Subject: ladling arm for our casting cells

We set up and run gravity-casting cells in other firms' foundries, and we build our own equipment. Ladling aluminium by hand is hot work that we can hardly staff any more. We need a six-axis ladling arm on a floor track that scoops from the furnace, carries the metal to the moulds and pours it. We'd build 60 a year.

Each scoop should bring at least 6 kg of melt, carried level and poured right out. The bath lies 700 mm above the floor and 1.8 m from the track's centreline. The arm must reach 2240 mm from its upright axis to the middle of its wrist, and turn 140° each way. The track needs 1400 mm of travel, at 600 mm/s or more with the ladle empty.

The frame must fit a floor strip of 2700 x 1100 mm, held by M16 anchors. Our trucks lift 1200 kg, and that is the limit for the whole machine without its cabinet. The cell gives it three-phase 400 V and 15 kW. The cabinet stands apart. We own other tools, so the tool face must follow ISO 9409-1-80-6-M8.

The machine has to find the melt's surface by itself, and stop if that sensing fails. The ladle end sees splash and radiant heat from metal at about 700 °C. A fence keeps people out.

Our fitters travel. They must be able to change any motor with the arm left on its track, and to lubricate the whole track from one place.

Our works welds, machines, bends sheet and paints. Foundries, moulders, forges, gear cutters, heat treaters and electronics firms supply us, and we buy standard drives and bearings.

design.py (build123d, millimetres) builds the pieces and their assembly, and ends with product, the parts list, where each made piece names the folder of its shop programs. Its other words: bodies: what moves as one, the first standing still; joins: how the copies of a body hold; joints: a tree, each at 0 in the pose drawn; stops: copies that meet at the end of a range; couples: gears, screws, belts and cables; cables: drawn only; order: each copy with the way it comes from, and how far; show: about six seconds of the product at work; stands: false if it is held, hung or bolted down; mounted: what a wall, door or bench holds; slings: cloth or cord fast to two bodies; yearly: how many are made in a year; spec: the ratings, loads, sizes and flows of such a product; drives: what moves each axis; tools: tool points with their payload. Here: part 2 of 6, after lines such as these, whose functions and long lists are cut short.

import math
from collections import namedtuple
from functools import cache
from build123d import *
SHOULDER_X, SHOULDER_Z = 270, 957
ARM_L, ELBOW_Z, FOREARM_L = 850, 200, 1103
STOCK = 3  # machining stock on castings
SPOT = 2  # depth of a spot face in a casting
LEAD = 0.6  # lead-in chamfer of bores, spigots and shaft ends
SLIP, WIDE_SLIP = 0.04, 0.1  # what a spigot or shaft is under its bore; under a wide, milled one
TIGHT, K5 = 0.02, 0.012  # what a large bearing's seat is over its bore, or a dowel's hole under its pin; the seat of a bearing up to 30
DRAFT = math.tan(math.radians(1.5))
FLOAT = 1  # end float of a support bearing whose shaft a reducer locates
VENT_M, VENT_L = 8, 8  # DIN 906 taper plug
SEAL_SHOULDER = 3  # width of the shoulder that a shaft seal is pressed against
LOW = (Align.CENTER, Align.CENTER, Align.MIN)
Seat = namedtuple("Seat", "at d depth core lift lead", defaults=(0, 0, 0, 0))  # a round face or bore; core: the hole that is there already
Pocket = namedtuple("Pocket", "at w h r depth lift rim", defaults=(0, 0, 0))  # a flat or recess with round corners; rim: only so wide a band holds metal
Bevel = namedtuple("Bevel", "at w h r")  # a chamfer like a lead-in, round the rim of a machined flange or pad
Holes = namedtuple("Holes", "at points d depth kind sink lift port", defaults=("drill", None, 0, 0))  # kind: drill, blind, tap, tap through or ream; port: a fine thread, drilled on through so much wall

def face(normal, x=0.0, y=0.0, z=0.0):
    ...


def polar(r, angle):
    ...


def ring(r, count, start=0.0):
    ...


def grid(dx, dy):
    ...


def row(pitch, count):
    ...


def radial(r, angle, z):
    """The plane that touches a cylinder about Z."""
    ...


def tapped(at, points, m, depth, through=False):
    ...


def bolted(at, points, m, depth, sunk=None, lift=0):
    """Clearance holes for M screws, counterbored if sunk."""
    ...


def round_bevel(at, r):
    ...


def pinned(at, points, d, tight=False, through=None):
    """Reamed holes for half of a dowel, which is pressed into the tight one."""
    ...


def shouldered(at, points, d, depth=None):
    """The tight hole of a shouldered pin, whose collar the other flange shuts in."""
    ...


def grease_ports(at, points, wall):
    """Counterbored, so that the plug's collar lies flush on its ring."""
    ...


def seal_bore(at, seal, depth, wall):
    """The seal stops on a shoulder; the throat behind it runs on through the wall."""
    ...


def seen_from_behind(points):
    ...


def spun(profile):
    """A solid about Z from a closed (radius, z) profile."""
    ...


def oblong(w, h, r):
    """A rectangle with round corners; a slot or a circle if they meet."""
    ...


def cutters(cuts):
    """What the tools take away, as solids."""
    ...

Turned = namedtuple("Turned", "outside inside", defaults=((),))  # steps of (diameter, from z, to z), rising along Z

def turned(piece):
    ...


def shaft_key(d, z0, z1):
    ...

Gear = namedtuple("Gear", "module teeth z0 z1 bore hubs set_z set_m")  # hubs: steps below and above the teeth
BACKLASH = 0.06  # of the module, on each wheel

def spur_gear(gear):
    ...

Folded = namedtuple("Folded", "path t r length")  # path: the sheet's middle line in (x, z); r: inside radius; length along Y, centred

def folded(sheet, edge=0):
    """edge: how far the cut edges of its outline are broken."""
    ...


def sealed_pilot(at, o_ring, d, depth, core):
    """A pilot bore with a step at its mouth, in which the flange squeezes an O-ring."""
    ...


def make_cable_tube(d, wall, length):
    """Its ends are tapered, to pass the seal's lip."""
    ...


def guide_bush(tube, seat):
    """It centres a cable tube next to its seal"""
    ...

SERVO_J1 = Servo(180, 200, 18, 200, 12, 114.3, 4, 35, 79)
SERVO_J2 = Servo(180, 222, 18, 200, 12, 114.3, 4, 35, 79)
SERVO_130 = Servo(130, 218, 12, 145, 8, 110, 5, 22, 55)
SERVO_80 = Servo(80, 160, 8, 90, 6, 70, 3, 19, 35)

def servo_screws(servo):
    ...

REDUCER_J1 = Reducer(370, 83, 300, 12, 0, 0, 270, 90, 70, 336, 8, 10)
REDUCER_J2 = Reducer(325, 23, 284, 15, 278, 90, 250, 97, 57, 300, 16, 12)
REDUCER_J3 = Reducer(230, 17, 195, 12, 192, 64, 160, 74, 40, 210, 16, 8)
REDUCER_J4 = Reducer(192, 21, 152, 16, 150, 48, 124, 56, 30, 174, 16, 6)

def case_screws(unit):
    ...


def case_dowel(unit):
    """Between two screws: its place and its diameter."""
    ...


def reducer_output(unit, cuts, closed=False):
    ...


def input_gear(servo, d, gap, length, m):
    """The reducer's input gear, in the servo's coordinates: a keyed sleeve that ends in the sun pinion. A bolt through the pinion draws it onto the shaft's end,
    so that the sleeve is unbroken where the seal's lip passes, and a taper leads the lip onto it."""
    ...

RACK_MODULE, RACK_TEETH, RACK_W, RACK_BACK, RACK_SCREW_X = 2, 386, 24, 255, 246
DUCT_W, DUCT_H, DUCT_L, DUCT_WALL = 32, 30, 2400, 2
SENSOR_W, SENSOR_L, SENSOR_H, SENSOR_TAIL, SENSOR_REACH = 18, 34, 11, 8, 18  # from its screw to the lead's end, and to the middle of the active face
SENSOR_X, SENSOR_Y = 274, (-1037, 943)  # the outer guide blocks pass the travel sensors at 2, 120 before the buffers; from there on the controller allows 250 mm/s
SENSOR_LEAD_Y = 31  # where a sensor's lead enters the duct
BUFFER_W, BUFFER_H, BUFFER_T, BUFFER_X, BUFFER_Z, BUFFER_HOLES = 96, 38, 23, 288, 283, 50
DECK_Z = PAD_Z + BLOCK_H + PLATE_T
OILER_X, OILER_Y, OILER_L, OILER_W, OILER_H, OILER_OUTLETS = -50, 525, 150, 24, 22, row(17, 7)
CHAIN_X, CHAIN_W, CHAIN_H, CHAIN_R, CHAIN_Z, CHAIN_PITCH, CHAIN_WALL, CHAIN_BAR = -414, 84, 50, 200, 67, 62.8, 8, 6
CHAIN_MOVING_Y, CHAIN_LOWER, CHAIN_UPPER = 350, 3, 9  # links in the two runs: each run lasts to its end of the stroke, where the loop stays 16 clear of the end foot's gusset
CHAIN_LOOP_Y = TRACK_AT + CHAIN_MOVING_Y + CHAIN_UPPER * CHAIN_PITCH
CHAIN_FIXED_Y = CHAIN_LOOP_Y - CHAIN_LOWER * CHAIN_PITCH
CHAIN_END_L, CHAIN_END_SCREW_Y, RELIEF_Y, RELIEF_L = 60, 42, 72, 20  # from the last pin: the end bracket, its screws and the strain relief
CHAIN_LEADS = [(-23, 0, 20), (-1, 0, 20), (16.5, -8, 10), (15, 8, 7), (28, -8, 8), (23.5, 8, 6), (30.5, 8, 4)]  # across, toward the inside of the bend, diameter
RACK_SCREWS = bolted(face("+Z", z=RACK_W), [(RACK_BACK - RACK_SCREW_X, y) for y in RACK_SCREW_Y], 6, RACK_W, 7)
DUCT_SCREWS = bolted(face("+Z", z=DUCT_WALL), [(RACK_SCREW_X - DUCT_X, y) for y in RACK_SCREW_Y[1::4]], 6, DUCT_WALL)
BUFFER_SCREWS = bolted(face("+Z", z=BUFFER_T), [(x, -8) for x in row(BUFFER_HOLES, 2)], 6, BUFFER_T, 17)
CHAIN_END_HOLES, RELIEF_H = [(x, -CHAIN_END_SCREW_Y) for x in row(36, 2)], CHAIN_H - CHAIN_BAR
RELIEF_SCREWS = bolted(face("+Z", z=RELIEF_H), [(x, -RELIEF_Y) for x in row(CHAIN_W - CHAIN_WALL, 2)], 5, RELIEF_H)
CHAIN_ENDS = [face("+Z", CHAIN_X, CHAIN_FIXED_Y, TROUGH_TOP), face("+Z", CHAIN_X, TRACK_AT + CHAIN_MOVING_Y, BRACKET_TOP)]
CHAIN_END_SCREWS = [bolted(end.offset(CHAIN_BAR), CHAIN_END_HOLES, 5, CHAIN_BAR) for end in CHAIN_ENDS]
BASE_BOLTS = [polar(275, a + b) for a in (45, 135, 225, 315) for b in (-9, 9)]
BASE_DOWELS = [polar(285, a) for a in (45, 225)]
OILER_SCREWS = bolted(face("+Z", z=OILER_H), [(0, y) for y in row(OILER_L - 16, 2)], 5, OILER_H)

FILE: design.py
def make_rack():
    """Its back lies on x = 0, and a gap between teeth on y = 0."""
    m, pitch, slope = RACK_MODULE, math.pi * RACK_MODULE, math.tan(math.radians(20))
    gap, end = pitch / 4 + BACKLASH * m / 2, (RACK_TEETH + 1) * pitch / 2
    tooth = [(RACK_W, -gap - m * slope), (RACK_W - 2.25 * m, 1.25 * m * slope - gap), (RACK_W - 2.25 * m, gap - 1.25 * m * slope), (RACK_W, gap + m * slope)]
    with BuildPart() as rack:
        with BuildSketch():
            Polygon((0, end), (0, -end), (RACK_W, -end), *((x, y + at) for at in row(pitch, RACK_TEETH + 1) for x, y in tooth), (RACK_W, end), align=None)
        extrude(amount=RACK_W)
        add(cutters([RACK_SCREWS]), mode=Mode.SUBTRACT)
    return rack.part


def make_wiring_duct():
    with BuildPart() as duct:
        Box(DUCT_W, DUCT_L, DUCT_H, align=LOW)
        with Locations((0, 0, DUCT_WALL)):
            Box(DUCT_W - 2 * DUCT_WALL, DUCT_L, DUCT_H - 2 * DUCT_WALL, align=LOW, mode=Mode.SUBTRACT)
        with Locations([(0, y, DUCT_H - DUCT_WALL) for y in row(25, 95) if all(abs(y - s) > 5 for _, s in DUCT_SCREWS.points)]):
            Box(DUCT_W - 10, 6, DUCT_WALL, align=LOW, mode=Mode.SUBTRACT)
        add(cutters([DUCT_SCREWS, Holes(face("+Z", z=DUCT_H), DUCT_SCREWS.points, 13, DUCT_WALL), Holes(face("+X", DUCT_W / 2), [(y + SENSOR_LEAD_Y, 10) for y in SENSOR_Y], 8, DUCT_WALL)]), mode=Mode.SUBTRACT)
    return duct.part


@cache
def make_buffer():
    with BuildPart() as buffer:
        with BuildSketch():
            RectangleRounded(BUFFER_W, BUFFER_H, 5)
        extrude(amount=BUFFER_T)
        add(cutters([BUFFER_SCREWS]), mode=Mode.SUBTRACT)
    return buffer.part


SENSOR_SCREW = bolted(face("+Z", z=SENSOR_H), [(0, 0)], 4, SENSOR_H, 3)
SENSOR_TOP, SENSOR_SIDE = face("+Z", y=-SENSOR_REACH, z=SENSOR_H), face("+X", SENSOR_W / 2, -SENSOR_REACH, SENSOR_H / 2)


def make_proximity_sensor(active):
    """Its screw stands on the origin; a shallow disc marks the active face."""
    with BuildPart() as sensor:
        with BuildSketch():
            with Locations((0, SENSOR_TAIL)):
                RectangleRounded(SENSOR_W, SENSOR_L, 2, align=(Align.CENTER, Align.MAX))
        extrude(amount=SENSOR_H)
        add(cutters([SENSOR_SCREW, Seat(active, SENSOR_H - 2, 0.2)]), mode=Mode.SUBTRACT)
    return sensor.part


def make_oil_distributor():
    with BuildPart() as oiler:
        Box(OILER_W, OILER_L, OILER_H, align=LOW)
        add(face("-Y", y=-OILER_L / 2, z=OILER_H / 2).location * spun([(0, 0), (5, 0), (5, 6), (2.2, 8), (2.2, 11), (3.25, 12.5), (2, 15), (0, 15)]))  # the inlet's nipple
        for y in OILER_OUTLETS:  # metering valves with their nuts
            add(face("+X", OILER_W / 2, y, OILER_H / 2).location * spun([(0, 0), (4, 0), (4, 8), (6.5, 8), (6.5, 18), (3, 18), (3, 26), (0, 26)]))
        add(cutters([OILER_SCREWS]), mode=Mode.SUBTRACT)
    return oiler.part


def make_drag_chain():
    """68 x 38 inside, lying as the carriage's place makes it. Its hinged links are drawn as one piece, with a groove for each seam"""
    top, r = CHAIN_Z + 2 * CHAIN_R, CHAIN_H / 2
    pins = [(CHAIN_FIXED_Y + CHAIN_PITCH * k, CHAIN_Z) for k in range(CHAIN_LOWER)]
    pins += [(CHAIN_LOOP_Y + y, CHAIN_Z + CHAIN_R + z) for y, z in (polar(CHAIN_R, 18 * k - 90) for k in range(11))]
    pins += [(CHAIN_LOOP_Y - CHAIN_PITCH * (k + 1), top) for k in range(CHAIN_UPPER)]
    links = [Location(((a[0] + b[0]) / 2, (a[1] + b[1]) / 2), math.degrees(math.atan2(b[1] - a[1], b[0] - a[0]))) for a, b in zip(pins, pins[1:])]
    near, far = face("+X", CHAIN_X - CHAIN_W / 2).location, face("+X", CHAIN_X + CHAIN_W / 2).location
    with BuildSketch() as plates:
        with Locations(links):
            Rectangle(CHAIN_PITCH - 8, CHAIN_H - 4)
        with Locations(pins):
            Circle(r - 0.5)
        with Locations(pins[0], pins[-1]):  # cheeks of the end brackets
            Polygon((0, -r), (0, r - 4), (-r, r - 4), (-CHAIN_END_L, 2 * CHAIN_BAR - r), (-CHAIN_END_L, -r), align=None)
    with BuildSketch() as seams:
        with Locations(pins):
            for radius, mode in ((r - 3, Mode.ADD), (r - 4, Mode.SUBTRACT), (6, Mode.ADD), (5, Mode.SUBTRACT)):
                Circle(radius, mode=mode)
    bars = [near * at * Pos(0, s * (r - CHAIN_BAR / 2 - 0.25), 1) * Solid.extrude(Face.make_rect(22, CHAIN_BAR - 0.5), (0, 0, CHAIN_W - 2)) for at in links for s in (-1, 1)]
    soles = [end.location * Pos(-CHAIN_W / 2, -CHAIN_END_L) * Solid.make_box(CHAIN_W, CHAIN_END_L - r, CHAIN_BAR) for end in CHAIN_ENDS]
    with BuildPart() as chain:
        add([side * Solid.extrude(plates.face(), (0, 0, way * CHAIN_WALL)) for side, way in ((near, 1), (far, -1))] + bars + soles)
        add([side * Solid.extrude(seam, (0, 0, way)) for side, way in ((near, 1), (far, -1)) for seam in seams.faces()] + cutters(CHAIN_END_SCREWS), mode=Mode.SUBTRACT)
    return chain.part


def make_strain_relief(way):
    """A split block that grips the chain's leads; way is 1 where the inside of the bend is up. Its two halves are drawn as one"""
    with BuildPart() as block:
        with BuildSketch(face("-Y", y=RELIEF_L / 2 - RELIEF_Y)):
            Rectangle(CHAIN_W + 4, RELIEF_H, align=(Align.CENTER, Align.MIN))
            for x, z, d in CHAIN_LEADS:
                with Locations((x, CHAIN_H / 2 + way * z)):
                    Circle(d / 2, mode=Mode.SUBTRACT)
        extrude(amount=RELIEF_L)
        add(cutters([RELIEF_SCREWS]), mode=Mode.SUBTRACT)
    return block.part


# ================================================================ base and J1
BASE_R, BASE_FLANGE, BASE_WALL = 310, 25, 12
CONE_R0, CONE_R1, BASE_TOP, BASE_ROOF = 283, 150, 554, 525
SCALLOP_AT, SCALLOP_R = 292, 92
PLUG_BOX_X, PLUG_BOX_W, PLUG_BOX_Z = -308, 164, 505
PLUG_WINDOW_W, PLUG_WINDOW_H, SILL_WALL, SILL_ROOM = 120, 124, 15, (70, 114)  # the sill under the window is cored out from below
PLUG_PLATE_W, PLUG_PLATE_H, PLUG_PLATE_T, PLUG_Z = 154, 150, 4, 420
PLUG_Y, PLUG_W, PLUG_L, PLUG_HOLES = (-32, 32), 43, 93, grid(32, 83)  # heavy-duty connectors, size 10B
J1_SEAT_Z = 640  # the turret's underside
J1_OUT_Z = J1_SEAT_Z - REDUCER_J1.out_h
J1_OUT_SCREWS, J1_OUT_DOWEL = ring(105, 12, 15), [(105, 0)]
J1_TUBE_D, J1_TUBE_WALL, J1_TUBE_Z, J1_TUBE_TOP = 65, 2.5, 530, 790
J1_LEADS = {  # (x, y, diameter) in the tube: each servo's power lead and its encoder and brake lead, and two earth wires
    "J1": [(-6.5, 12.5, 11), (-15, 4.5, 8)], "J2": [(6.5, 12.5, 11), (15, 4.5, 8)], "J3": [(0, -4, 11), (14, -6, 8)], "J4": [(-14, -6, 8), (-10, -13.5, 6)],
    "J5": [(-3.5, -16, 6), (8.5, 0, 5)], "J6": [(3.5, -16, 6), (10, -13.5, 5)], "earth": [(0, 5, 4), (-8.5, 0, 4)]}
J1_GUIDE_BORE, J1_GUIDE_L = 50, 25  # the leads turn freely in the bush at the tube's foot
BASE_STAY_W, BASE_STAY_L, BASE_CLIP_X = 25, 120, -200  # a flat bar on the connector plate carries the clip that grips them in the base
J1_GEAR = Gear(2.5, 91, 16, 38, 90, [(120, 0, 16), (99, 38, 43)], 8, 8)
J1_PINION = Gear(2.5, 25, 0, 26, 35, [(54, 26, 60)], 45, 8)
J1_GEAR_Z, J1_BEARING, J1_SEAL = 705, (90, 115, 13), (65, 85, 8)
J1_SERVO_RING = (114, 2)  # O-ring
J1_BEARING_Z = J1_GEAR_Z + J1_GEAR.hubs[-1][2]
J1_BUSH, J1_BUSH_Z = guide_bush(*J1_SEAL[:2]), J1_BEARING_Z + J1_BEARING[2] + FLOAT
J1_SEAL_Z = J1_BUSH_Z + J1_BUSH.outside[0][2]
J1_BOLT = 12  # holds the pinion on the servo's shaft
J1_MOTOR_X, J1_MOTOR_Z = -J1_GEAR.module * (J1_GEAR.teeth + J1_PINION.teeth) / 2, 800

BASE_UNDER, BASE_REAR = face("-Z", z=DECK_Z), face("-X", PLUG_BOX_X, z=PLUG_Z)
PLUG_PLATE_HOLES = [(y, z) for y in row(136, 2) for z in row(66, 3)]
BASE_BOLT_HOLES = bolted(face("+Z", z=DECK_Z + BASE_FLANGE), BASE_BOLTS, 20, BASE_FLANGE + STOCK, SPOT, 1)
J1_OUT_HOLES = bolted(face("-Z", z=BASE_ROOF), J1_OUT_SCREWS, 12, J1_OUT_Z - BASE_ROOF + 0.5, SPOT, 1)
PLUG_FLAT, PLUG_THREADS = Pocket(BASE_REAR, PLUG_BOX_W + 16, 260, 10, 0, 8), tapped(BASE_REAR, PLUG_PLATE_HOLES, 5, 10)
BASE_CUTS = [Seat(BASE_UNDER, 2 * BASE_R + 36, 0, 380, STOCK), J1_OUT_HOLES, Holes(BASE_UNDER, [(x, -y) for x, y in BASE_DOWELS], 12, BASE_FLANGE + 1, "ream"),
             Seat(face("+Z", z=BASE_TOP), 2 * CONE_R1 + 10, 0, 70, 2 * STOCK), Seat(face("+Z", z=BASE_TOP), REDUCER_J1.out, BASE_TOP - J1_OUT_Z, J1_TUBE_D - 2 * STOCK, lead=LEAD),
             Seat(face("+Z", z=J1_OUT_Z), J1_TUBE_D + 0.1, J1_OUT_Z - J1_TUBE_Z, J1_TUBE_D - 2 * STOCK, lead=LEAD), pinned(face("+Z", z=J1_OUT_Z), J1_OUT_DOWEL, 10), BASE_BOLT_HOLES, PLUG_FLAT, PLUG_THREADS]
PLUG_PLATE_SCREWS = bolted(face("+Z", z=PLUG_PLATE_T), PLUG_PLATE_HOLES, 5, PLUG_PLATE_T)
PLUG_PLATE_CUTS = [PLUG_PLATE_SCREWS, tapped(face("+Z", z=PLUG_PLATE_T), [(y + i, j) for y in PLUG_Y for i, j in PLUG_HOLES], 4, PLUG_PLATE_T, True)]
PLUG_SCREWS = bolted(face("+Z", z=4), PLUG_HOLES, 4, 4)
J1_OUTPUT_FACE = face("+Z", z=REDUCER_J1.out_h)
J1_OUTPUT_CUTS = [tapped(J1_OUTPUT_FACE, J1_OUT_SCREWS, 12, 26), Seat(face("-Z", z=1 - REDUCER_J1.spigot_h), 104.2, 51.1), pinned(J1_OUTPUT_FACE, J1_OUT_DOWEL, 10, True)]


def cone_radius(z):
    return CONE_R0 + (CONE_R1 - CONE_R0) * (z - DECK_Z - BASE_FLANGE) / (BASE_TOP - DECK_Z - BASE_FLANGE)


def scallops(grow, z0):
    """The four hollows in the cone that make room for the bolts."""
    return [Pos(*polar(SCALLOP_AT, a), z0) * Solid.make_cone(SCALLOP_R + grow, SCALLOP_R + grow + 260 * DRAFT, 260) for a in (45, 135, 225, 315)]


def plug_box():
    with BuildPart() as box:
        for z, stock in ((DECK_Z - STOCK, 5.8), (PLUG_BOX_Z, 2)):
            with BuildSketch(Plane.XY.offset(z)):
                with Locations((PLUG_BOX_X - stock, 0)):
                    RectangleRounded(220, PLUG_BOX_W + 2 * stock - 2, 8, align=(Align.MIN, Align.CENTER))
        loft()
    return box.part


@cache
def base_outside():
    foot, top, shelf = DECK_Z - STOCK, BASE_TOP + STOCK, DECK_Z + BASE_FLANGE
    with BuildPart() as base:
        add(spun([(0, shelf), (CONE_R0, shelf), (cone_radius(top), top), (0, top)]))
        add(scallops(0, shelf - 10), mode=Mode.SUBTRACT)
        fillet([e for e in base.edges() if e.geom_type == GeomType.BSPLINE], 6)
        add(spun([(0, foot), (BASE_R, foot), (BASE_R - 0.7, shelf - 3), (BASE_R - 4, shelf), (0, shelf)]))
        add(plug_box())
    return base.part


@cache
def base_room():
    """The hollow of the base, with its openings"""
    foot, wall = DECK_Z - STOCK, BASE_WALL * 1.16
    with BuildPart() as room:
        add(spun([(0, foot - 30), (cone_radius(DECK_Z + 40) - wall, foot - 30), (cone_radius(DECK_Z + 40) - wall, DECK_Z + 40), (cone_radius(BASE_ROOF) - wall, BASE_ROOF), (J1_TUBE_D / 2 - STOCK, BASE_ROOF),
                  (J1_TUBE_D / 2 - STOCK, BASE_TOP + 30), (0, BASE_TOP + 30)]))
        add(scallops(BASE_WALL, foot - 31), mode=Mode.SUBTRACT)
        with BuildSketch(BASE_REAR.offset(30)):
            RectangleRounded(PLUG_WINDOW_W, PLUG_WINDOW_H, 10)
        extrude(amount=-230)
        with BuildSketch(face("+Z", PLUG_BOX_X + SILL_WALL, z=foot - 30)):
            RectangleRounded(*SILL_ROOM, 10, align=(Align.MIN, Align.CENTER))
        extrude(amount=PLUG_Z - foot + 30)
    return room.part


@cache
def base_casting():
    return base_outside() - base_room()


def make_base():
    with BuildPart() as base:
        add(base_casting())
        add(cutters(BASE_CUTS), mode=Mode.SUBTRACT)
    return base.part


def make_connector_plate():
    with BuildPart() as plate:
        with BuildSketch():
            RectangleRounded(PLUG_PLATE_W, PLUG_PLATE_H, 6)
            with Locations([(y, 0) for y in PLUG_Y]):
                RectangleRounded(35, 65, 3, mode=Mode.SUBTRACT)
        extrude(amount=PLUG_PLATE_T)
        add(cutters(PLUG_PLATE_CUTS), mode=Mode.SUBTRACT)
    return plate.part


def make_base_harness_bush():
    """Of rubber; it is squeezed through the cast hole under the tube, and covers its edge. The slit that opens it is left off"""
    bore, neck, grip, lip = J1_GUIDE_BORE / 2, J1_TUBE_D / 2 - STOCK, J1_TUBE_D / 2 - J1_TUBE_WALL + 0.3, J1_TUBE_Z - BASE_ROOF
    with BuildPart() as bush:
        add(spun([(bore, -6), (bore + 11, -6), (bore + 11, 0), (neck, 0), (neck, lip), (grip, lip), (grip, J1_GUIDE_L - 2), (neck - 1, J1_GUIDE_L), (bore, J1_GUIDE_L)]))
        fillet(bush.edges().filter_by(GeomType.CIRCLE).group_by(Axis.Z)[0].sort_by(SortBy.RADIUS)[0], 5)
    return bush.part


def contact_insert(key, play, z0, z1):
    """The corner that is cut off keys it: 1 for power, -1 for signals."""
    w, l = 16 + play, 28 + play
    return Solid.extrude(Face(Wire.make_polygon([(key * x, y, z0) for x, y in ((-w, -l), (w, -l), (w, l - 8), (w - 8, l), (-w, l))])), (0, 0, z1 - z0))


def make_socket(key):
    with BuildPart() as socket:
        with BuildSketch():
            RectangleRounded(PLUG_W, PLUG_L, 4)
        extrude(amount=4)
        with BuildSketch(Plane.XY.offset(4)):
            RectangleRounded(PLUG_W, 73, 4)
        extrude(amount=24)
        add(contact_insert(key, 0, -14, 38))
        add(cutters([PLUG_SCREWS]), mode=Mode.SUBTRACT)
    return socket.part


def make_plug(key):
    with BuildPart() as hood:
        with BuildSketch(Plane.YZ) as side:
            Polygon((-36.5, 0), (36.5, 0), (36.5, 42), (18, 68), (-18, 68), (-36.5, 42), align=None)
            fillet(side.vertices().filter_by(lambda v: v.Y > 1), 8)
        extrude(amount=PLUG_W / 2, both=True)
        add(spun([(0, 60), (15, 60), (15, 84), (12, 90), (0, 90)]))  # cable gland
        add(contact_insert(key, 0.05, 0, 10.2), mode=Mode.SUBTRACT)
    return hood.part


def make_j1_cable_tube():
    return make_cable_tube(J1_TUBE_D, J1_TUBE_WALL, J1_TUBE_TOP - J1_TUBE_Z)


def make_j1_guide_bush():
    return turned(J1_BUSH)


def make_j1_reducer_output():
    return reducer_output(REDUCER_J1, J1_OUTPUT_CUTS)


def make_j1_reducer_input():
    """Hollow; its shoulder carries the centre gear's underside."""
    foot, top = J1_SEAT_Z - 40 - J1_GEAR_Z, J1_BEARING_Z + J1_BEARING[2] - J1_GEAR_Z
    with BuildPart() as shaft:
        add(turned(Turned([(104, foot, 0), (J1_GEAR.bore + TIGHT, 0, top)], [(REDUCER_J1.bore, foot, top)])))
        add(shaft_key(J1_GEAR.bore, 2, 36) - Solid.make_cylinder(40, 40))
    return shaft.part


def make_j1_centre_gear():
    return spur_gear(J1_GEAR)


def make_j1_pinion():
    return spur_gear(J1_PINION)


# ================================================================ turret and J2
DRUM_R, DRUM_TOP, LOBE_X, LOBE_R, LOBE_Z, LOBE_BLEND = 190, 758, -148, 124, 652, 60
GEAR_ROOM_TOP, WELL_Z = 746, 780
CHEEK_R, CHEEK_Y0, CHEEK_Y1, J2_MOTOR_Y, J2_PAD_W, J2_PAD_R = 172, 35, 85, 105, 196, 20
HARNESS_HOLE = (4, 850, 58)  # x, z, diameter
HARNESS_BUSH_Y, HARNESS_BUSH_L = -55, 30  # the leads are gripped here and by the clip in the base; J1 twists the 1100 between the two by 150 degrees a metre at most
LEAD_BUSH_Y, SERVO_SLEEVE_D = 73, 34  # those of J1 and J2 leave by a like hole and bush in the far wall

LUG_ANGLES, LUG_Z, LUG_PITCH, LUG_R = (68, 122, 248), 692, 48, 198
PLUG_ANGLES, GREASE_Z = (275, 300), 716
J2_SEAL, J2_SEAL_DEPTH, J2_GEAR_L, J2_BOLT, PILOT_DEPTH = (55, 72, 8), 11, 115, 12, 7  # the seal lies so deep under the floor of the servo's pilot
J2_ROOM, J2_CORE = 35, J2_SEAL[1] - 2 * (SEAL_SHOULDER + STOCK)  # depth of the grease room, and the cored hole behind it
J2_OUT_SMALL = [polar(112, a + b) for a in (30, 150, 270) for b in row(13, 6)]
J2_OUT_LARGE = [polar(86, a + b) for a in (30, 150, 270) for b in row(20, 2)]
J2_OUT_DOWEL = [polar(112, 90)]

TURRET_UNDER, J1_MOTOR_FACE = face("-Z", z=J1_SEAT_Z), face("+Z", J1_MOTOR_X, z=J1_MOTOR_Z)
J2_SEAT, J2_MOTOR_FACE = face("-Y", SHOULDER_X, CHEEK_Y0, SHOULDER_Z), face("+Y", SHOULDER_X, J2_MOTOR_Y, SHOULDER_Z)
GREASE_PLUGS = [grease_ports(radial(DRUM_R + boss, a, GREASE_Z), [(0, 0)], 25 + boss) for a, boss in zip(PLUG_ANGLES, (0, 10))]
LUG_THREADS = [tapped(radial(LUG_R, a, LUG_Z), [(z, 0) for z in row(LUG_PITCH, 2)], 10, 16) for a in LUG_ANGLES]
VENT_PLUGS = Holes(face("+Z", z=WELL_Z), [polar(72, a) for a in (-105, 30, 105)], VENT_M, VENT_L + 3, "tap", port=WELL_Z - GEAR_ROOM_TOP)  # they let the air out as the gear room is filled
J2_PLUGS = grease_ports(face("+Y", SHOULDER_X, CHEEK_Y1, SHOULDER_Z), [polar(126, a) for a in (90, 180)], CHEEK_Y1 - CHEEK_Y0 - REDUCER_J2.spigot_h)  # grease goes in below
TURRET_EARTH = tapped(face("+Z", z=WELL_Z), [(40, 62)], 6, 12)
TURRET_CUTS = [Seat(TURRET_UNDER, 2 * DRUM_R + 8, 0, 280, STOCK), Seat(TURRET_UNDER, REDUCER_J1.spigot, REDUCER_J1.spigot_h + 1, 280, lead=LEAD), tapped(TURRET_UNDER, case_screws(REDUCER_J1), 10, 20),
               Seat(face("-Z", z=GEAR_ROOM_TOP), J1_BEARING[1], J1_BUSH_Z - GEAR_ROOM_TOP, 78, lead=LEAD),
               Seat(face("-Z", z=J1_BUSH_Z), J1_SEAL[1], J1_SEAL_Z + J1_SEAL[2] - J1_BUSH_Z, J1_SEAL[1] - 2 * STOCK, lead=LEAD),
               pinned(TURRET_UNDER, *case_dowel(REDUCER_J1)), pinned(J2_SEAT, *case_dowel(REDUCER_J2)),
               Pocket(J1_MOTOR_FACE, 186, 186, 10, 0, STOCK), *sealed_pilot(J1_MOTOR_FACE, J1_SERVO_RING, SERVO_J1.pilot, 8, 100), tapped(J1_MOTOR_FACE, servo_screws(SERVO_J1), 12, 22),
               Seat(J2_SEAT, 2 * CHEEK_R - 14, 0, 270, STOCK), Seat(J2_SEAT, REDUCER_J2.spigot, REDUCER_J2.spigot_h + 1, 220, lead=LEAD), tapped(J2_SEAT, case_screws(REDUCER_J2), 12, CHEEK_Y1 - CHEEK_Y0, True),
               Pocket(J2_MOTOR_FACE, 206, 206, 10, 0, STOCK), Seat(J2_MOTOR_FACE, SERVO_J2.pilot, PILOT_DEPTH, J2_CORE, lead=LEAD),
               *seal_bore(J2_MOTOR_FACE.offset(-PILOT_DEPTH), J2_SEAL, J2_SEAL_DEPTH, J2_MOTOR_Y - PILOT_DEPTH - CHEEK_Y0 - J2_ROOM),
               tapped(J2_MOTOR_FACE, servo_screws(SERVO_J2), 12, 22), *LUG_THREADS, *GREASE_PLUGS, VENT_PLUGS, J2_PLUGS, TURRET_EARTH,
               round_bevel(TURRET_UNDER, DRUM_R), Bevel(J2_MOTOR_FACE, J2_PAD_W, J2_PAD_W, J2_PAD_R)]
J2_OUTPUT_FACE = face("+Z", z=REDUCER_J2.out_h)
J2_OUTPUT_CUTS = [tapped(J2_OUTPUT_FACE, J2_OUT_SMALL, 12, 24), tapped(J2_OUTPUT_FACE, J2_OUT_LARGE, 16, 28), pinned(J2_OUTPUT_FACE, J2_OUT_DOWEL, 10, True)]


def turret_plan(inset):
    """The drum and the lobe under the J1 servo, seen from above, with the blend between them."""
    drum, lobe, blend = DRUM_R - inset, LOBE_R - inset, LOBE_BLEND + inset
    x = ((drum + blend) ** 2 - (lobe + blend) ** 2 + LOBE_X ** 2) / (2 * LOBE_X)
    centres = [Vector(x, way * math.sqrt((drum + blend) ** 2 - x * x)) for way in (1, -1)]
    on_drum = [c.normalized() * drum for c in centres]
    on_lobe = [Vector(LOBE_X, 0) + (c - Vector(LOBE_X, 0)).normalized() * lobe for c in centres]
    with BuildSketch() as plan:
        with BuildLine():
            ThreePointArc(on_drum[1], (drum, 0), on_drum[0])
            RadiusArc(on_drum[0], on_lobe[0], blend)
            ThreePointArc(on_lobe[0], (LOBE_X - lobe, 0), on_lobe[1])
            RadiusArc(on_lobe[1], on_drum[1], blend)
        make_face()
    return plan.face()


def neck_plan(grow, z):
    """The neck seen from above: its near wall sweeps from the J1 servo round to the cheek."""
    g, inner = grow, CHEEK_Y0 - STOCK
    with BuildSketch(Plane.XY.offset(z)) as plan:
        with BuildLine():
            Spline((-200, -104 - g / 4), (-70, -110 - g), (g / 2, -92 - g), (68 + g, -44 - g), (118 + g, 12 - g), (165 + g, inner - g), tangents=((1, 0), (1, 0)))
            Polyline((165 + g, inner - g), (460, inner - g), (460, CHEEK_Y1 + g), (110, CHEEK_Y1 + g))
            Spline((110, CHEEK_Y1 + g), (-70, 110 + g), (-200, 104 + g / 4), tangents=((-1, 0), (-1, 0)))
            Line((-200, 104 + g / 4), (-200, -104 - g / 4))
        make_face()
    return plan.sketch.face()


@cache
def turret_outside():
    on_cheek = lambda a: Vector(SHOULDER_X, SHOULDER_Z) + Vector(*polar(CHEEK_R, a))
    with BuildPart() as neck:
        with BuildSketch(Plane.XZ.offset(-150)):
            with BuildLine():
                Spline((-190, 750), (-135, 808), (-45, 872), (55, 972), on_cheek(138), tangents=((1, 1.2), polar(1, 48)))
                ThreePointArc(on_cheek(138), on_cheek(30), on_cheek(-66))
                Spline(on_cheek(-66), (236, 757), (160, 690), tangents=(polar(1, 204), polar(1, 235)))
                Polyline((160, 690), (0, 690), (0, 750), (-190, 750))
            make_face()
        extrude(amount=300, dir=(0, -1, 0))
        extrude(neck_plan(0, 680), amount=500, dir=(0, 0, 1), mode=Mode.INTERSECT)
    with BuildPart() as skirt:  # the blend from the drum up into the neck
        loft([neck_plan(g, z) for g, z in ((46, DRUM_TOP - 2), (24, DRUM_TOP + 5), (9, DRUM_TOP + 20), (-2, DRUM_TOP + 48))])
        add(spun([(0, DRUM_TOP - 5), (DRUM_R - 8, DRUM_TOP - 5), (DRUM_R - 14, DRUM_TOP + 10), (120, DRUM_TOP + 46), (0, DRUM_TOP + 46)]), mode=Mode.INTERSECT)
    with BuildPart() as turret:
        extrude(Pos(0, 0, LOBE_Z) * turret_plan(0), amount=DRUM_TOP - LOBE_Z)
        fillet(turret.edges().group_by(Axis.Z)[-1], 7)
        with Locations((0, 0, J1_SEAT_Z - STOCK)):
            Cylinder(DRUM_R, LOBE_Z - J1_SEAT_Z + STOCK, align=LOW)
        add(neck.part)
        add(skirt.part)
        for z, w, r in ((DRUM_TOP - 8, 202, 40), (J1_MOTOR_Z + STOCK, 190, 16)):  # pad of the J1 servo
            with BuildSketch(face("+Z", J1_MOTOR_X, z=z)):
                RectangleRounded(w, w, r)
        loft()
        for y, w, r in ((CHEEK_Y1 - 1, 226, 52), (CHEEK_Y1 + 7, 206, 30), (J2_MOTOR_Y + STOCK, J2_PAD_W, J2_PAD_R)):  # pad of the J2 servo
            with BuildSketch(face("+Y", SHOULDER_X, y, SHOULDER_Z)):
                RectangleRounded(w, w, r)
        loft()
        with BuildSketch(*(radial(LUG_R, a, LUG_Z) for a in LUG_ANGLES)):
            SlotCenterToCenter(LUG_PITCH, 24)
        extrude(amount=-14, taper=-15)
        with BuildSketch(face("+Z", SHOULDER_X, CHEEK_Y0 + 22, SHOULDER_Z + CHEEK_R + 4)):  # pad for the zero mark
            RectangleRounded(44, 30, 5)
        extrude(amount=-10, taper=-15)
        add(GREASE_PLUGS[1].at.location * spun([(0, 0), (14, 0), (18, -14), (0, -14)]))
        with BuildSketch(J2_SEAT.offset(STOCK)):  # room for the J2 reducer
            Circle(CHEEK_R - 7)
        extrude(amount=130, mode=Mode.SUBTRACT)
        with BuildSketch(J1_MOTOR_FACE.offset(STOCK)):  # room for the J1 servo
            RectangleRounded(186, 186, 10)
        extrude(amount=250, mode=Mode.SUBTRACT)
        with BuildSketch(Plane.XY.offset(WELL_Z)) as well:  # the harness rises between the two walls
            Polygon((-46, -86), (0, -72), (58, -26), (88, 20), (88, 66), (-46, 88), align=None)
            fillet(well.vertices(), 14)
        extrude(amount=330, mode=Mode.SUBTRACT)
        with BuildSketch(face("+Z", -50, z=J1_MOTOR_Z + STOCK)):
            Rectangle(40, 170)
        extrude(amount=250, mode=Mode.SUBTRACT)
        with BuildSketch(face("-Y", HARNESS_HOLE[0], z=HARNESS_HOLE[1])):
            Circle(HARNESS_HOLE[2] / 2)
        extrude(amount=130, both=True, mode=Mode.SUBTRACT)
    return turret.part


@cache
def turret_rooms():
    """The gear room of J1 and the grease room of J2"""
    foot, mouth = J1_SEAT_Z - STOCK - 1, REDUCER_J1.spigot / 2 - STOCK
    with BuildPart() as gears:
        extrude(Pos(0, 0, 678) * turret_plan(22), amount=GEAR_ROOM_TOP - 678)
        fillet(gears.edges().filter_by(Plane.XY), 8)
        add(spun([(0, foot), (mouth, foot), (mouth, 690), (J1_SEAL[1] / 2 - STOCK, 690), (J1_SEAL[1] / 2 - STOCK, WELL_Z + 1), (0, WELL_Z + 1)]))
        with Locations((J1_MOTOR_X, 0, 730)):
            Cylinder(50, J1_MOTOR_Z + STOCK + 1 - 730, align=LOW)
    grease = J2_SEAT.location * spun([(0, STOCK + 1), (REDUCER_J2.spigot / 2 - STOCK, STOCK + 1), (REDUCER_J2.spigot / 2 - STOCK, -13), (112, -13), (110, 5 - J2_ROOM), (105, -J2_ROOM), (J2_CORE / 2, -J2_ROOM),
                                      (J2_CORE / 2, CHEEK_Y0 - J2_MOTOR_Y - STOCK - 1), (0, CHEEK_Y0 - J2_MOTOR_Y - STOCK - 1)])
    return [gears.part, grease]


@cache
def turret_casting():
    return turret_outside() - turret_rooms()


def make_turret():
    with BuildPart() as turret:
        add(turret_casting())
        add(cutters(TURRET_CUTS), mode=Mode.SUBTRACT)
    return turret.part


def make_j2_reducer_output():
    return reducer_output(REDUCER_J2, J2_OUTPUT_CUTS)


def make_j2_input_gear():
    return input_gear(SERVO_J2, J2_SEAL[0], 8, J2_GEAR_L, J2_BOLT)


# ================================================================ upper arm and J3
ARM_ROOT_R, ARM_TIP_R, ARM_WALL, ARM_EDGE = 146, 93, 9, 22
ARM_WIDTHS = [(150, 126), (300, 107), (450, 96), (600, 92)]  # (z, half width)
J2_POCKET_R, J3_POCKET_R, J2_FLOOR_Y, J3_FLOOR_Y = 127, 79, -94, -126
J2_OUT_Y = CHEEK_Y0 - REDUCER_J2.out_h
J3_SEAT_Y, J3_MOTOR_Y = -28, 40
J3_OUT_Y = J3_SEAT_Y - REDUCER_J3.out_h
ARM_ROOT_Y, ARM_TIP_Y = J2_OUT_Y + 4, J3_OUT_Y + 4  # the inner face at the two joints
ARM_OUTER = [(-170, -126), (0, -160), (160, -187), (400, -202), (640, -207), (770, -203), (860, -176), (965, -136)]  # (z, y) of the outer face
CLAMP_AT = [(165, -193), (742, -209)]  # (z, y) of the harness clamps' pads
CLAMP_T, CLAMP_HOLES, CLAMP_REACH = 8, [(x, 0) for x in row(22, 2)], 50
HARNESS_D, HARNESS_DROP = 40, 44  # how far under a clamp the harness lies
STOP_R, STOP_ARC, STOP_W, STOP_H, STOP_T, STOP_PAD_T = 142, 28, 70, 28, 30, 14  # the block curves round the J3 axis, so that the elbow's wall meets a pad squarely
J3_OUT_SMALL = [polar(64, a + b) for a in (60, 180, 300) for b in row(16, 5)]
J3_OUT_LARGE, J3_OUT_DOWEL = ring(44, 3, 60), [(64, 0)]
J3_SEAL, J3_SEAL_DEPTH, J3_GEAR_L, J3_BOLT = (38, 52, 7), 9, 88, 8

J2_ARM_HOLES = [bolted(face("-Y", y=J2_FLOOR_Y), points, m, J2_OUT_Y - J2_FLOOR_Y + 8, SPOT, 1) for points, m in ((J2_OUT_SMALL, 12), (J2_OUT_LARGE, 16))]
J3_ARM_HOLES = [bolted(face("-Y", y=J3_FLOOR_Y, z=ARM_L), points, m, J3_OUT_Y - J3_FLOOR_Y + 8, SPOT, 1) for points, m in ((J3_OUT_SMALL, 8), (J3_OUT_LARGE, 12))]
ARM_ROOT_FACE, ARM_TIP_FACE, STOP_FACE = face("+Y", y=ARM_ROOT_Y), face("+Y", y=ARM_TIP_Y, z=ARM_L), face("+Y", y=ARM_TIP_Y + 2, z=ARM_L - STOP_R)
STOP_SCREWS = bolted(face("+Z", z=STOP_T), [(x, -1.5) for x in row(40, 2)], 8, STOP_T, 9)
ARM_CUTS = [*J2_ARM_HOLES, *J3_ARM_HOLES, *(c for z, y in CLAMP_AT for c in (Pocket(face("-Y", y=y, z=z), 60, 46, 9, 0, STOCK), tapped(face("-Y", y=y, z=z), CLAMP_HOLES, 6, 21, True))),
            Seat(ARM_ROOT_FACE, 2 * ARM_ROOT_R - 10, 0, 0, STOCK), Seat(ARM_ROOT_FACE, REDUCER_J2.out, 4, lead=LEAD), pinned(ARM_ROOT_FACE.offset(-4), seen_from_behind(J2_OUT_DOWEL), 10),
            Seat(ARM_TIP_FACE, 2 * ARM_TIP_R, 0, 0, STOCK), Seat(ARM_TIP_FACE, REDUCER_J3.out, 4, lead=LEAD), pinned(ARM_TIP_FACE.offset(-4), J3_OUT_DOWEL, 8),
            Pocket(STOP_FACE, STOP_W + 28, STOP_H + 24, 9, 0, STOCK), tapped(STOP_FACE, STOP_SCREWS.points, 8, 18, True)]
J3_OUTPUT_FACE = face("+Z", z=REDUCER_J3.out_h)
J3_OUTPUT_CUTS = [tapped(J3_OUTPUT_FACE, J3_OUT_SMALL, 8, 16), tapped(J3_OUTPUT_FACE, J3_OUT_LARGE, 12, 22), pinned(J3_OUTPUT_FACE, J3_OUT_DOWEL, 8, True)]
CLAMP_SCREWS, HARNESS_CLIP_SCREW = (bolted(face("+Z", z=CLAMP_T), points, 6, CLAMP_T) for points in (CLAMP_HOLES, [(0, -CLAMP_REACH)]))
HARNESS_CLIP_THREAD = tapped(face("+Z"), [(0, 0)], 6, 12)
BASE_CLIP_SCREW = bolted(face("+Z", z=CLAMP_T), [(BASE_CLIP_X - PLUG_BOX_X, 0)], 6, CLAMP_T)


def arm_body(wall):
    """The upper arm's outer shape, or that less a wall."""
    root, tip = Vector(*polar(ARM_ROOT_R - wall, 6)), Vector(ARM_TIP_R - wall, ARM_L)
    flip = lambda p: Vector(-p.X, p.Y)
    side = [root, *(Vector(w - wall, z) for z, w in ARM_WIDTHS), tip]
    with BuildPart() as arm:
        with BuildSketch(Plane.XZ):
            with BuildLine():
                Spline(side, tangents=(polar(1, 96), (0, 1)))
                ThreePointArc(tip, (0, ARM_L + ARM_TIP_R - wall), flip(tip))
                Spline([flip(p) for p in side], tangents=(polar(1, 84), (0, 1)))
                ThreePointArc(flip(root), (0, wall - ARM_ROOT_R), root)
            make_face()
        extrude(amount=250)
        with BuildSketch(Plane.YZ.offset(-200)):
            with BuildLine():
                outer = Spline([(y + wall, z) for z, y in ARM_OUTER])
                inner = Spline([(y - wall, z) for z, y in ((-170, ARM_ROOT_Y - 2), (0, ARM_ROOT_Y - 2), (150, ARM_ROOT_Y - 4), (420, -82), (700, ARM_TIP_Y - 2), (850, ARM_TIP_Y - 1), (965, ARM_TIP_Y - 1))])
                Line(outer @ 0, inner @ 0)
                Line(outer @ 1, inner @ 1)
            make_face()
        extrude(amount=400, dir=(1, 0, 0), mode=Mode.INTERSECT)
        broad = arm.faces().filter_by(lambda f: abs(f.normal_at().Y) > 0.8).sort_by(Axis.Y)
        fillet(broad[0].edges(), ARM_EDGE - wall)
        fillet(arm.faces().sort_by(Axis.Y)[-1].edges(), 11 - wall / 2)
    return arm.part


@cache
def upper_arm_outside():
    with BuildPart() as arm:
        add(arm_body(0))
        for at, r in ((ARM_ROOT_FACE, ARM_ROOT_R - 9), (ARM_TIP_FACE, ARM_TIP_R - 7)):
            add(at.location * spun([(0, STOCK), (r, STOCK), (r + 2, -14), (0, -14)]))
        for at, w, h in ((STOP_FACE, STOP_W + 10, STOP_H + 10), *((face("-Y", y=y, z=z), 46, 32) for z, y in CLAMP_AT)):
            with BuildSketch(at.offset(STOCK)):
                RectangleRounded(w, h, 5)
            extrude(amount=-15, taper=-8)
    return arm.part


@cache
def upper_arm_room():
    """Both pockets, and the harness's way between them."""
    with BuildPart() as room:
        add(arm_body(ARM_WALL))
        with Locations((0, -120, ARM_L / 2 + 24)):
            Box(300, 240, ARM_L - J2_POCKET_R - J3_POCKET_R - 60, mode=Mode.INTERSECT)
        for z, r, floor, way in ((0, J2_POCKET_R, J2_FLOOR_Y, 1), (ARM_L, J3_POCKET_R, J3_FLOOR_Y, -1)):
            add(face("-Y", y=floor, z=z).location * spun([(0, 0), (r - 4, 0), (r - 1.2, 1.2), (r, 4), (r + 3, 125), (0, 125)]))
            with BuildSketch(face("+Z", 0, floor - (44 if way > 0 else 36), z)):
                RectangleRounded(100, 62 if way > 0 else 56, 22)
            extrude(amount=way * (r + 60))
    return room.part


@cache
def upper_arm_casting():
    return upper_arm_outside() - upper_arm_room()


def make_upper_arm():
    with BuildPart() as arm:
        add(upper_arm_casting())
        add(cutters(ARM_CUTS), mode=Mode.SUBTRACT)
    return arm.part


@cache
def make_harness_clamp():
    """The harness's clip hangs under its cross bar."""
    with BuildPart() as clamp:
        with BuildSketch() as outline:
            with Locations((0, -17)):
                Rectangle(40, 60)
            with Locations((0, -CLAMP_REACH)):
                Rectangle(60, 18)
            fillet(outline.vertices(), 3)
        extrude(amount=CLAMP_T)
        add(cutters([CLAMP_SCREWS, HARNESS_CLIP_SCREW]), mode=Mode.SUBTRACT)
    return clamp.part


def make_base_stay():
    """Its end at x = 0 is welded to the connector plate."""
    with BuildPart() as stay:
        Box(BASE_STAY_L, BASE_STAY_W, CLAMP_T, align=(Align.MIN, Align.CENTER, Align.MIN))
        add(cutters([BASE_CLIP_SCREW]), mode=Mode.SUBTRACT)
    return stay.part


@cache
def make_harness_clip():
    """A lined pipe clip on its boss. Its hinge and closing screw are left off"""
    with BuildPart() as clip:
        with BuildSketch(Plane.XZ):
            with Locations((0, -HARNESS_DROP)):
                Circle(HARNESS_D / 2 + 4)
                Circle(HARNESS_D / 2, mode=Mode.SUBTRACT)
        extrude(amount=9, both=True)
        with BuildSketch():
            RegularPolygon(6.5, 6, major_radius=False)
        extrude(amount=HARNESS_D / 2 + 1 - HARNESS_DROP)
        add(cutters([HARNESS_CLIP_THREAD]), mode=Mode.SUBTRACT)
    return clip.part


def make_stop_block():
    with BuildPart() as block:
        with BuildSketch():
            with Locations((0, -STOP_R)):
                Circle(STOP_R + STOP_H / 2)
                Circle(STOP_R - STOP_H / 2, mode=Mode.SUBTRACT)
                Polygon((0, 0), *(polar(2 * STOP_R, 90 + a) for a in row(STOP_ARC, 2)), align=None, mode=Mode.INTERSECT)
        extrude(amount=STOP_T)
        add(cutters([STOP_SCREWS]), mode=Mode.SUBTRACT)
    return block.part


@cache
def make_stop_pad():
    with BuildPart() as pad:
        with BuildSketch():
            RectangleRounded(STOP_H - 2, STOP_T - 4, 3)
        extrude(amount=STOP_PAD_T)
    return pad.part


def make_j3_reducer_output():
    return reducer_output(REDUCER_J3, J3_OUTPUT_CUTS)


def make_j3_input_gear():
    return input_gear(SERVO_130, J3_SEAL[0], 7, J3_GEAR_L, J3_BOLT)


# ================================================================ elbow and J4
BARREL_R, BARREL_X0, J4_SEAT_X = 92, -28, 140
J3_DISC_R, J3_DISC_Y = 118, 25
J3_ROOM, J3_CORE = 33, J3_SEAL[1] - 2 * (SEAL_SHOULDER + STOCK)  # depth of the grease room, and the cored hole behind it
J4_ROOM_R, J4_BORE_L = 78, 25  # the reducer's seat is bored right through the wall in front of the gear room, so that the centre gear passes no cast face
J4_GEAR = Gear(1.5, 96, 0, 18, 40, [(64, 18, 34)], 26, 6)
J4_PINION = Gear(1.5, 24, 15, 35, 19, [(32, 0, 15)], 7, 5)
J4_GEAR_X, J4_PINION_X, J4_MOTOR_ANGLE = -8, -24, -22  # the servo's place round the axis
J4_MOTOR_Y, J4_MOTOR_Z = polar(J4_GEAR.module * (J4_GEAR.teeth + J4_PINION.teeth) / 2, J4_MOTOR_ANGLE)
J4_BEARING, J4_BEARING_X, J4_SEAL, J4_TUBE_D, J4_TUBE_WALL, J4_TUBE_X, J4_TUBE_END = (35, 47, 7), -19, (28, 40, 7), 28, 2, -46, 213
J4_LEADS = [(5, -5, 6), (5, 5, 5), (-5, -5, 6), (-5, 5, 5)]  # in the tube: power and encoder of J5, and of J6
REAR_COVER_D, REAR_COVER_T, REAR_BORE, REAR_SCREWS = 94, 10, 64, ring(39, 6, 18)
BOX_BOSSES, BOX_Z = [(66 + x, y) for x, y in grid(90, 90)], 108
STOP_WALL_R, STOP_WALL_ANGLES, STOP_WALL_Y = (122, 148), (4, 101), -84  # its front end meets a pad 4 degrees past the range, and 13 before the fork would reach the turret
# The harness is gripped twice on the elbow: ahead of its first fork by a clip on a bent stay, and behind it by a P-clip under the J4 servo
ELBOW_STAY_ANGLE, ELBOW_STAY_PAD, ELBOW_STAY_R, ELBOW_STAY_T, ELBOW_CLIP_R, ELBOW_CLIP_Z = -15, 3, 104, 5, 214, 26
P_CLIP_D, P_CLIP_W, P_CLIP_WALL, P_CLIP_REACH, P_CLIP_AT = 30, 15, 2.8, 25, (2, 126, -74)
J4_SERVO_RING, REAR_COVER_RING, REAR_WALL = (70, 1.5), (64, 1.5), 17  # O-rings
HUB_R, HUB_X0, HUB_X1, HUB_SPIGOT, HUB_SCREWS, ROOT_SCREWS = 96, 169, 212, 140, ring(46, 8, 22.5), ring(85, 10, 18)
J4_OUT_X = J4_SEAT_X + REDUCER_J4.out_h
J4_OUT_DOWEL, ROOT_DOWEL = [(46, 0)], [(85, 0)]
MARK_D, MARK_L, MARK_H, MARK_SLOT, MARK_ANGLE = 4, 16, 3, 8, 7  # the hub's pad for the zero mark stays when the rest of its collar is milled off

J3_SEAT, J3_MOTOR_FACE = face("-Y", y=J3_SEAT_Y, z=-ELBOW_Z), face("+Y", y=J3_MOTOR_Y, z=-ELBOW_Z)
J4_SEAT, ELBOW_REAR, J4_MOTOR_FACE = face("+X", J4_SEAT_X), face("-X", BARREL_X0), face("-X", BARREL_X0, J4_MOTOR_Y, J4_MOTOR_Z).rotated((J4_MOTOR_ANGLE, 0, 0))
ELBOW_PLUGS = [grease_ports(face("-Y", y=-BARREL_R), [(27, 0), (103, 0)], BARREL_R - J4_ROOM_R), grease_ports(face("+Y", y=J3_DISC_Y, z=-ELBOW_Z), [(0, 91), (-91, 0)], 41)]  # an inlet and an outlet for J4 and for J3
ELBOW_EARTH = tapped(ELBOW_REAR, [(-20, 58)], 6, 9)
ELBOW_MARK = face("+Y", J4_SEAT_X - 13, HUB_R + 2)
ELBOW_STAY_FACE = Plane(face("+Y", y=J3_DISC_Y + ELBOW_STAY_PAD, z=-ELBOW_Z).location * Rot(0, 0, -ELBOW_STAY_ANGLE) * Pos(ELBOW_STAY_R, 0))
ELBOW_STAY_X = ELBOW_CLIP_R - HARNESS_DROP - ELBOW_STAY_R - ELBOW_STAY_T / 2
ELBOW_STAY = Folded([(-10, ELBOW_STAY_T / 2), (ELBOW_STAY_X, ELBOW_STAY_T / 2), (ELBOW_STAY_X, ELBOW_CLIP_Z + 12)], ELBOW_STAY_T, ELBOW_STAY_T, 40)
ELBOW_STAY_SCREWS = bolted(face("+Z", z=ELBOW_STAY_T), [(0, y) for y in row(20, 2)], 6, ELBOW_STAY_T)
ELBOW_CLIP_SCREW = bolted(face("-X", ELBOW_STAY_X - ELBOW_STAY_T / 2, z=ELBOW_CLIP_Z), [(0, 0)], 6, ELBOW_STAY_T)
P_CLIP_FACE, P_CLIP_SCREW = face("+Y", *P_CLIP_AT), bolted(face("+Z", z=2), [(0, 0)], 6, 2)
ELBOW_CUTS = [Seat(J3_SEAT, 2 * J3_DISC_R - 2, 0, 180, STOCK), Seat(J3_SEAT, REDUCER_J3.spigot, REDUCER_J3.spigot_h + 1, 164, lead=LEAD), tapped(J3_SEAT, case_screws(REDUCER_J3), 8, 21),
              pinned(J3_SEAT, *case_dowel(REDUCER_J3)), pinned(J4_SEAT, *case_dowel(REDUCER_J4)), Holes(ELBOW_MARK, [(0, 0)], MARK_D, 6, lift=1),
              Pocket(J3_MOTOR_FACE, 150, 150, 10, 0, STOCK), Seat(J3_MOTOR_FACE, SERVO_130.pilot, PILOT_DEPTH, J3_CORE, lead=LEAD),
              *seal_bore(J3_MOTOR_FACE.offset(-PILOT_DEPTH), J3_SEAL, J3_SEAL_DEPTH, J3_MOTOR_Y - PILOT_DEPTH - J3_SEAT_Y - J3_ROOM),
              tapped(J3_MOTOR_FACE, servo_screws(SERVO_130), 8, 16),
              Seat(J4_SEAT, 2 * BARREL_R + 14, 0, 140, STOCK), Seat(J4_SEAT, REDUCER_J4.spigot, J4_BORE_L, REDUCER_J4.spigot - 2 * STOCK, lead=LEAD), tapped(J4_SEAT, case_screws(REDUCER_J4), 6, 16),
              Seat(ELBOW_REAR, 2 * BARREL_R - 12, 0, 56, STOCK), Seat(J4_MOTOR_FACE, 128, 0, 60, STOCK), *sealed_pilot(ELBOW_REAR, REAR_COVER_RING, REAR_BORE, REAR_WALL + 0.5, REAR_BORE - 2 * STOCK), tapped(ELBOW_REAR, REAR_SCREWS, 5, 11),
              *sealed_pilot(J4_MOTOR_FACE, J4_SERVO_RING, SERVO_80.pilot, 4, SERVO_80.pilot - 8), tapped(J4_MOTOR_FACE, servo_screws(SERVO_80), 6, 12), ELBOW_EARTH,
              *(Seat(face("+Z", x, y, BOX_Z), 32, 0, 0, STOCK) for x, y in BOX_BOSSES), tapped(face("+Z", z=BOX_Z), BOX_BOSSES, 6, 14), *ELBOW_PLUGS,
              Pocket(ELBOW_STAY_FACE, 30, 56, 9, 0, STOCK), tapped(ELBOW_STAY_FACE, ELBOW_STAY_SCREWS.points, 6, 14), Seat(P_CLIP_FACE, 28, 0, 0, STOCK), tapped(P_CLIP_FACE, [(0, 0)], 6, 16),
              round_bevel(J4_SEAT, HUB_R), Bevel(J3_MOTOR_FACE, 140, 140, 16)]
J4_BUSH, J4_BUSH_Z, J4_BEARING_FLOOR = guide_bush(J4_TUBE_D, 32), -1, J4_BEARING_X - BARREL_X0 - FLOAT
REAR_COVER = Turned([(REAR_COVER_D, -REAR_COVER_T, 0), (REAR_BORE - SLIP, 0, 16)],
                    [(J4_SEAL[1], -REAR_COVER_T, J4_SEAL[2] - REAR_COVER_T), (30, J4_SEAL[2] - REAR_COVER_T, J4_BUSH_Z), (32, J4_BUSH_Z, J4_BEARING_FLOOR), (J4_BEARING[1], J4_BEARING_FLOOR, 16)])
REAR_COVER_SCREWS = bolted(face("-Z", z=-REAR_COVER_T), REAR_SCREWS, 5, REAR_COVER_T, 5.5)
HUB = Turned([(2 * (HUB_R + MARK_H), HUB_X0, HUB_X0 + MARK_L), (2 * HUB_R, HUB_X0 + MARK_L, HUB_X1), (HUB_SPIGOT - WIDE_SLIP, HUB_X1, HUB_X1 + 4)],
             [(REDUCER_J4.body + 4, HUB_X0, J4_OUT_X - 4), (REDUCER_J4.out, J4_OUT_X - 4, J4_OUT_X), (J4_TUBE_D + 0.1, J4_OUT_X, J4_TUBE_END), (J4_TUBE_D - 2 * J4_TUBE_WALL, J4_TUBE_END, HUB_X1 + 4)])
HUB_HOLES = bolted(face("+Z", z=HUB_X1 + 4), HUB_SCREWS, 8, HUB_X1 + 4 - J4_OUT_X)
HUB_MARK, HUB_DOWEL_HOLE = Holes(radial(HUB_R + MARK_H, 0, HUB_X0 + MARK_L / 2), [(0, 0)], MARK_D, 6), shouldered(face("+Z", z=HUB_X1), ROOT_DOWEL, 8)
HUB_CUTS = [HUB_HOLES, tapped(face("+Z", z=HUB_X1), ROOT_SCREWS, 8, 16), pinned(HUB_HOLES.at, J4_OUT_DOWEL, 8, through=HUB_HOLES.depth), HUB_DOWEL_HOLE, HUB_MARK]
J4_OUTPUT_FACE = face("+Z", z=REDUCER_J4.out_h)
J4_OUTPUT_CUTS = [tapped(J4_OUTPUT_FACE, HUB_SCREWS, 8, 18), Seat(face("-Z", z=1 - REDUCER_J4.spigot_h), 48.2, 30.1), pinned(J4_OUTPUT_FACE, J4_OUT_DOWEL, 8, True)]
ALONG_X = face("+X").location


def rounded_section(at, u0, u1, v0, v1, r):
    return at.location * Pos((u0 + u1) / 2, (v0 + v1) / 2) * oblong(u1 - u0, v1 - v0, r)


def merged(*solids):
    with BuildPart() as whole:
        for solid in solids:
            add(solid)
    return whole.part


@cache
def elbow_outside():
    rear, front, seat = BARREL_X0 - STOCK, J4_SEAT_X + STOCK, J3_SEAT_Y - STOCK
    with BuildPart() as elbow:
        add(ALONG_X * spun([(0, rear), (BARREL_R, rear), (BARREL_R, front - 26), (HUB_R, front - 21), (HUB_R, front), (0, front)]))
        fillet(elbow.edges().filter_by(GeomType.CIRCLE).group_by(Axis.X)[0], 16)
        loft([rounded_section(face("+Z", z=z), *size) for z, *size in ((-45, -22, 112, -74, 76, 36), (-88, -27, 105, -46, 54, 24), (-118, -48, 98, -30, 36, 14), (-160, -92, 96, -27, 24, 10))])  # neck
        loft([rounded_section(Plane(ALONG_X * Pos(0, 0, x) * Rot(0, 0, J4_MOTOR_ANGLE)), 20, reach, -w, w, r)
              for x, reach, w, r in ((rear, 137, 48, 22), (14, 135, 50, 32), (52, 116, 50, 42), (100, 82, 30, 28))])  # lobe over the J4 pinion
        with BuildSketch(ELBOW_MARK):  # pad for the zero mark
            RectangleRounded(20, 14, 3)
        extrude(amount=-8, taper=-10)
        with BuildSketch(J3_SEAT.offset(STOCK)):
            Circle(J3_DISC_R)
        extrude(amount=seat - J3_DISC_Y)
        loft([rounded_section(J3_MOTOR_FACE.offset(rise), -w, w, -w, w, r) for rise, w, r in ((J3_DISC_Y - J3_MOTOR_Y - 1, 77, 26), (STOCK, 69, 14))])
        for y in (seat + 16, J3_DISC_Y + 2):  # front ribs
            with BuildSketch(face("-Y", y=y)):
                with BuildLine():
                    ThreePointArc((front - 6, -BARREL_R), (108, -128), (112, -170))
                    Polyline((112, -170), (60, -170), (60, -70), (front - 6, -70), (front - 6, -BARREL_R))
                make_face()
            extrude(amount=14)
        for inner, y0, y1 in ((J3_DISC_R - 10, seat + 20, seat), (STOP_WALL_R[0], seat, STOP_WALL_Y)):  # stop wall, and its root on the disc
            with BuildSketch(face("-Y", y=y0, z=-ELBOW_Z)):
                Circle(STOP_WALL_R[1])
                Circle(inner, mode=Mode.SUBTRACT)
                Polygon((0, 0), *(polar(3 * STOP_WALL_R[1], a) for a in STOP_WALL_ANGLES), align=None, mode=Mode.INTERSECT)
            extrude(amount=y0 - y1)
        with Locations([(x, y, 60) for x, y in BOX_BOSSES]):
            Cone(19, 12, BOX_Z + STOCK - 60, align=LOW)
        add(P_CLIP_FACE.location * spun([(0, STOCK), (10, STOCK), (13, -40), (0, -40)]))
        with BuildSketch(ELBOW_STAY_FACE.offset(STOCK)):
            RectangleRounded(18, 40, 5)
        extrude(amount=-ELBOW_STAY_PAD - STOCK - 1, taper=-8)
        with BuildSketch(J3_SEAT.offset(STOCK)):  # room for the J3 reducer
            Circle(J3_DISC_R - 1)
        extrude(amount=70, mode=Mode.SUBTRACT)
    return elbow.part


@cache
def elbow_rooms():
    """The gear room of J4 and the grease room of J3"""
    rear, front, mouth = BARREL_X0 - STOCK - 1, J4_SEAT_X + STOCK + 1, REDUCER_J4.spigot / 2 - STOCK
    gears = ALONG_X * spun([(0, rear), (REAR_BORE / 2 - STOCK, rear), (REAR_BORE / 2 - STOCK, BARREL_X0 + REAR_WALL), (J4_ROOM_R - 2, BARREL_X0 + REAR_WALL), (J4_ROOM_R, BARREL_X0 + REAR_WALL + 2),
                            (J4_ROOM_R, J4_SEAT_X - J4_BORE_L + STOCK), (mouth, J4_SEAT_X - 18), (mouth, front), (0, front)])
    pinion = J4_MOTOR_FACE.location * spun([(0, STOCK + 1), (SERVO_80.pilot / 2 - 4, STOCK + 1), (SERVO_80.pilot / 2 - 4, -40), (SERVO_80.pilot / 2 - 10, -45), (0, -45)])
    far = J3_SEAT_Y - J3_MOTOR_Y - STOCK - 1
    grease = J3_SEAT.location * spun([(0, STOCK + 1), (REDUCER_J3.spigot / 2 - STOCK, STOCK + 1), (REDUCER_J3.spigot / 2 - STOCK, -10), (84, -10), (82, 4 - J3_ROOM), (78, -J3_ROOM), (J3_CORE / 2, -J3_ROOM), (J3_CORE / 2, far), (0, far)])
    return [merged(gears, pinion), grease]


@cache
def elbow_casting():
    return elbow_outside() - elbow_rooms()


def make_elbow():
    with BuildPart() as elbow:
        add(elbow_casting())
        add(cutters(ELBOW_CUTS), mode=Mode.SUBTRACT)
    return elbow.part


def make_elbow_stay():
    with BuildPart() as stay:
        add(folded(ELBOW_STAY))
        add(cutters([ELBOW_STAY_SCREWS, ELBOW_CLIP_SCREW]), mode=Mode.SUBTRACT)
    return stay.part


def make_p_clip():
    """Its screw stands on the origin, and the harness runs along X. Band and liner are drawn as one"""
    outer = P_CLIP_D / 2 + P_CLIP_WALL
    with BuildPart() as clip:
        with BuildSketch(Plane.YZ):
            Polygon((-P_CLIP_W / 2, 0), (P_CLIP_REACH, 0), (P_CLIP_REACH, P_CLIP_SCREW.depth), (-P_CLIP_W / 2, P_CLIP_SCREW.depth), align=None)
            with Locations((P_CLIP_REACH, outer)):
                Circle(outer)
                Circle(P_CLIP_D / 2, mode=Mode.SUBTRACT)
        extrude(amount=P_CLIP_W / 2, both=True)
        add(cutters([P_CLIP_SCREW]), mode=Mode.SUBTRACT)
    return clip.part


def make_j4_rear_cover():
    with BuildPart() as cover:
        add(turned(REAR_COVER))
        add(cutters([REAR_COVER_SCREWS]), mode=Mode.SUBTRACT)
    return cover.part

def make_j4_hub():
    with BuildPart() as hub:
        add(turned(HUB))
        with BuildSketch(Plane.XY.offset(HUB_X0)):
            SlotArc(CenterArc((0, 0), HUB_R + MARK_SLOT / 2, MARK_ANGLE, 360 - 2 * MARK_ANGLE, mode=Mode.PRIVATE), MARK_SLOT)
        extrude(amount=MARK_L, mode=Mode.SUBTRACT)
        add(cutters(HUB_CUTS), mode=Mode.SUBTRACT)
    return hub.part
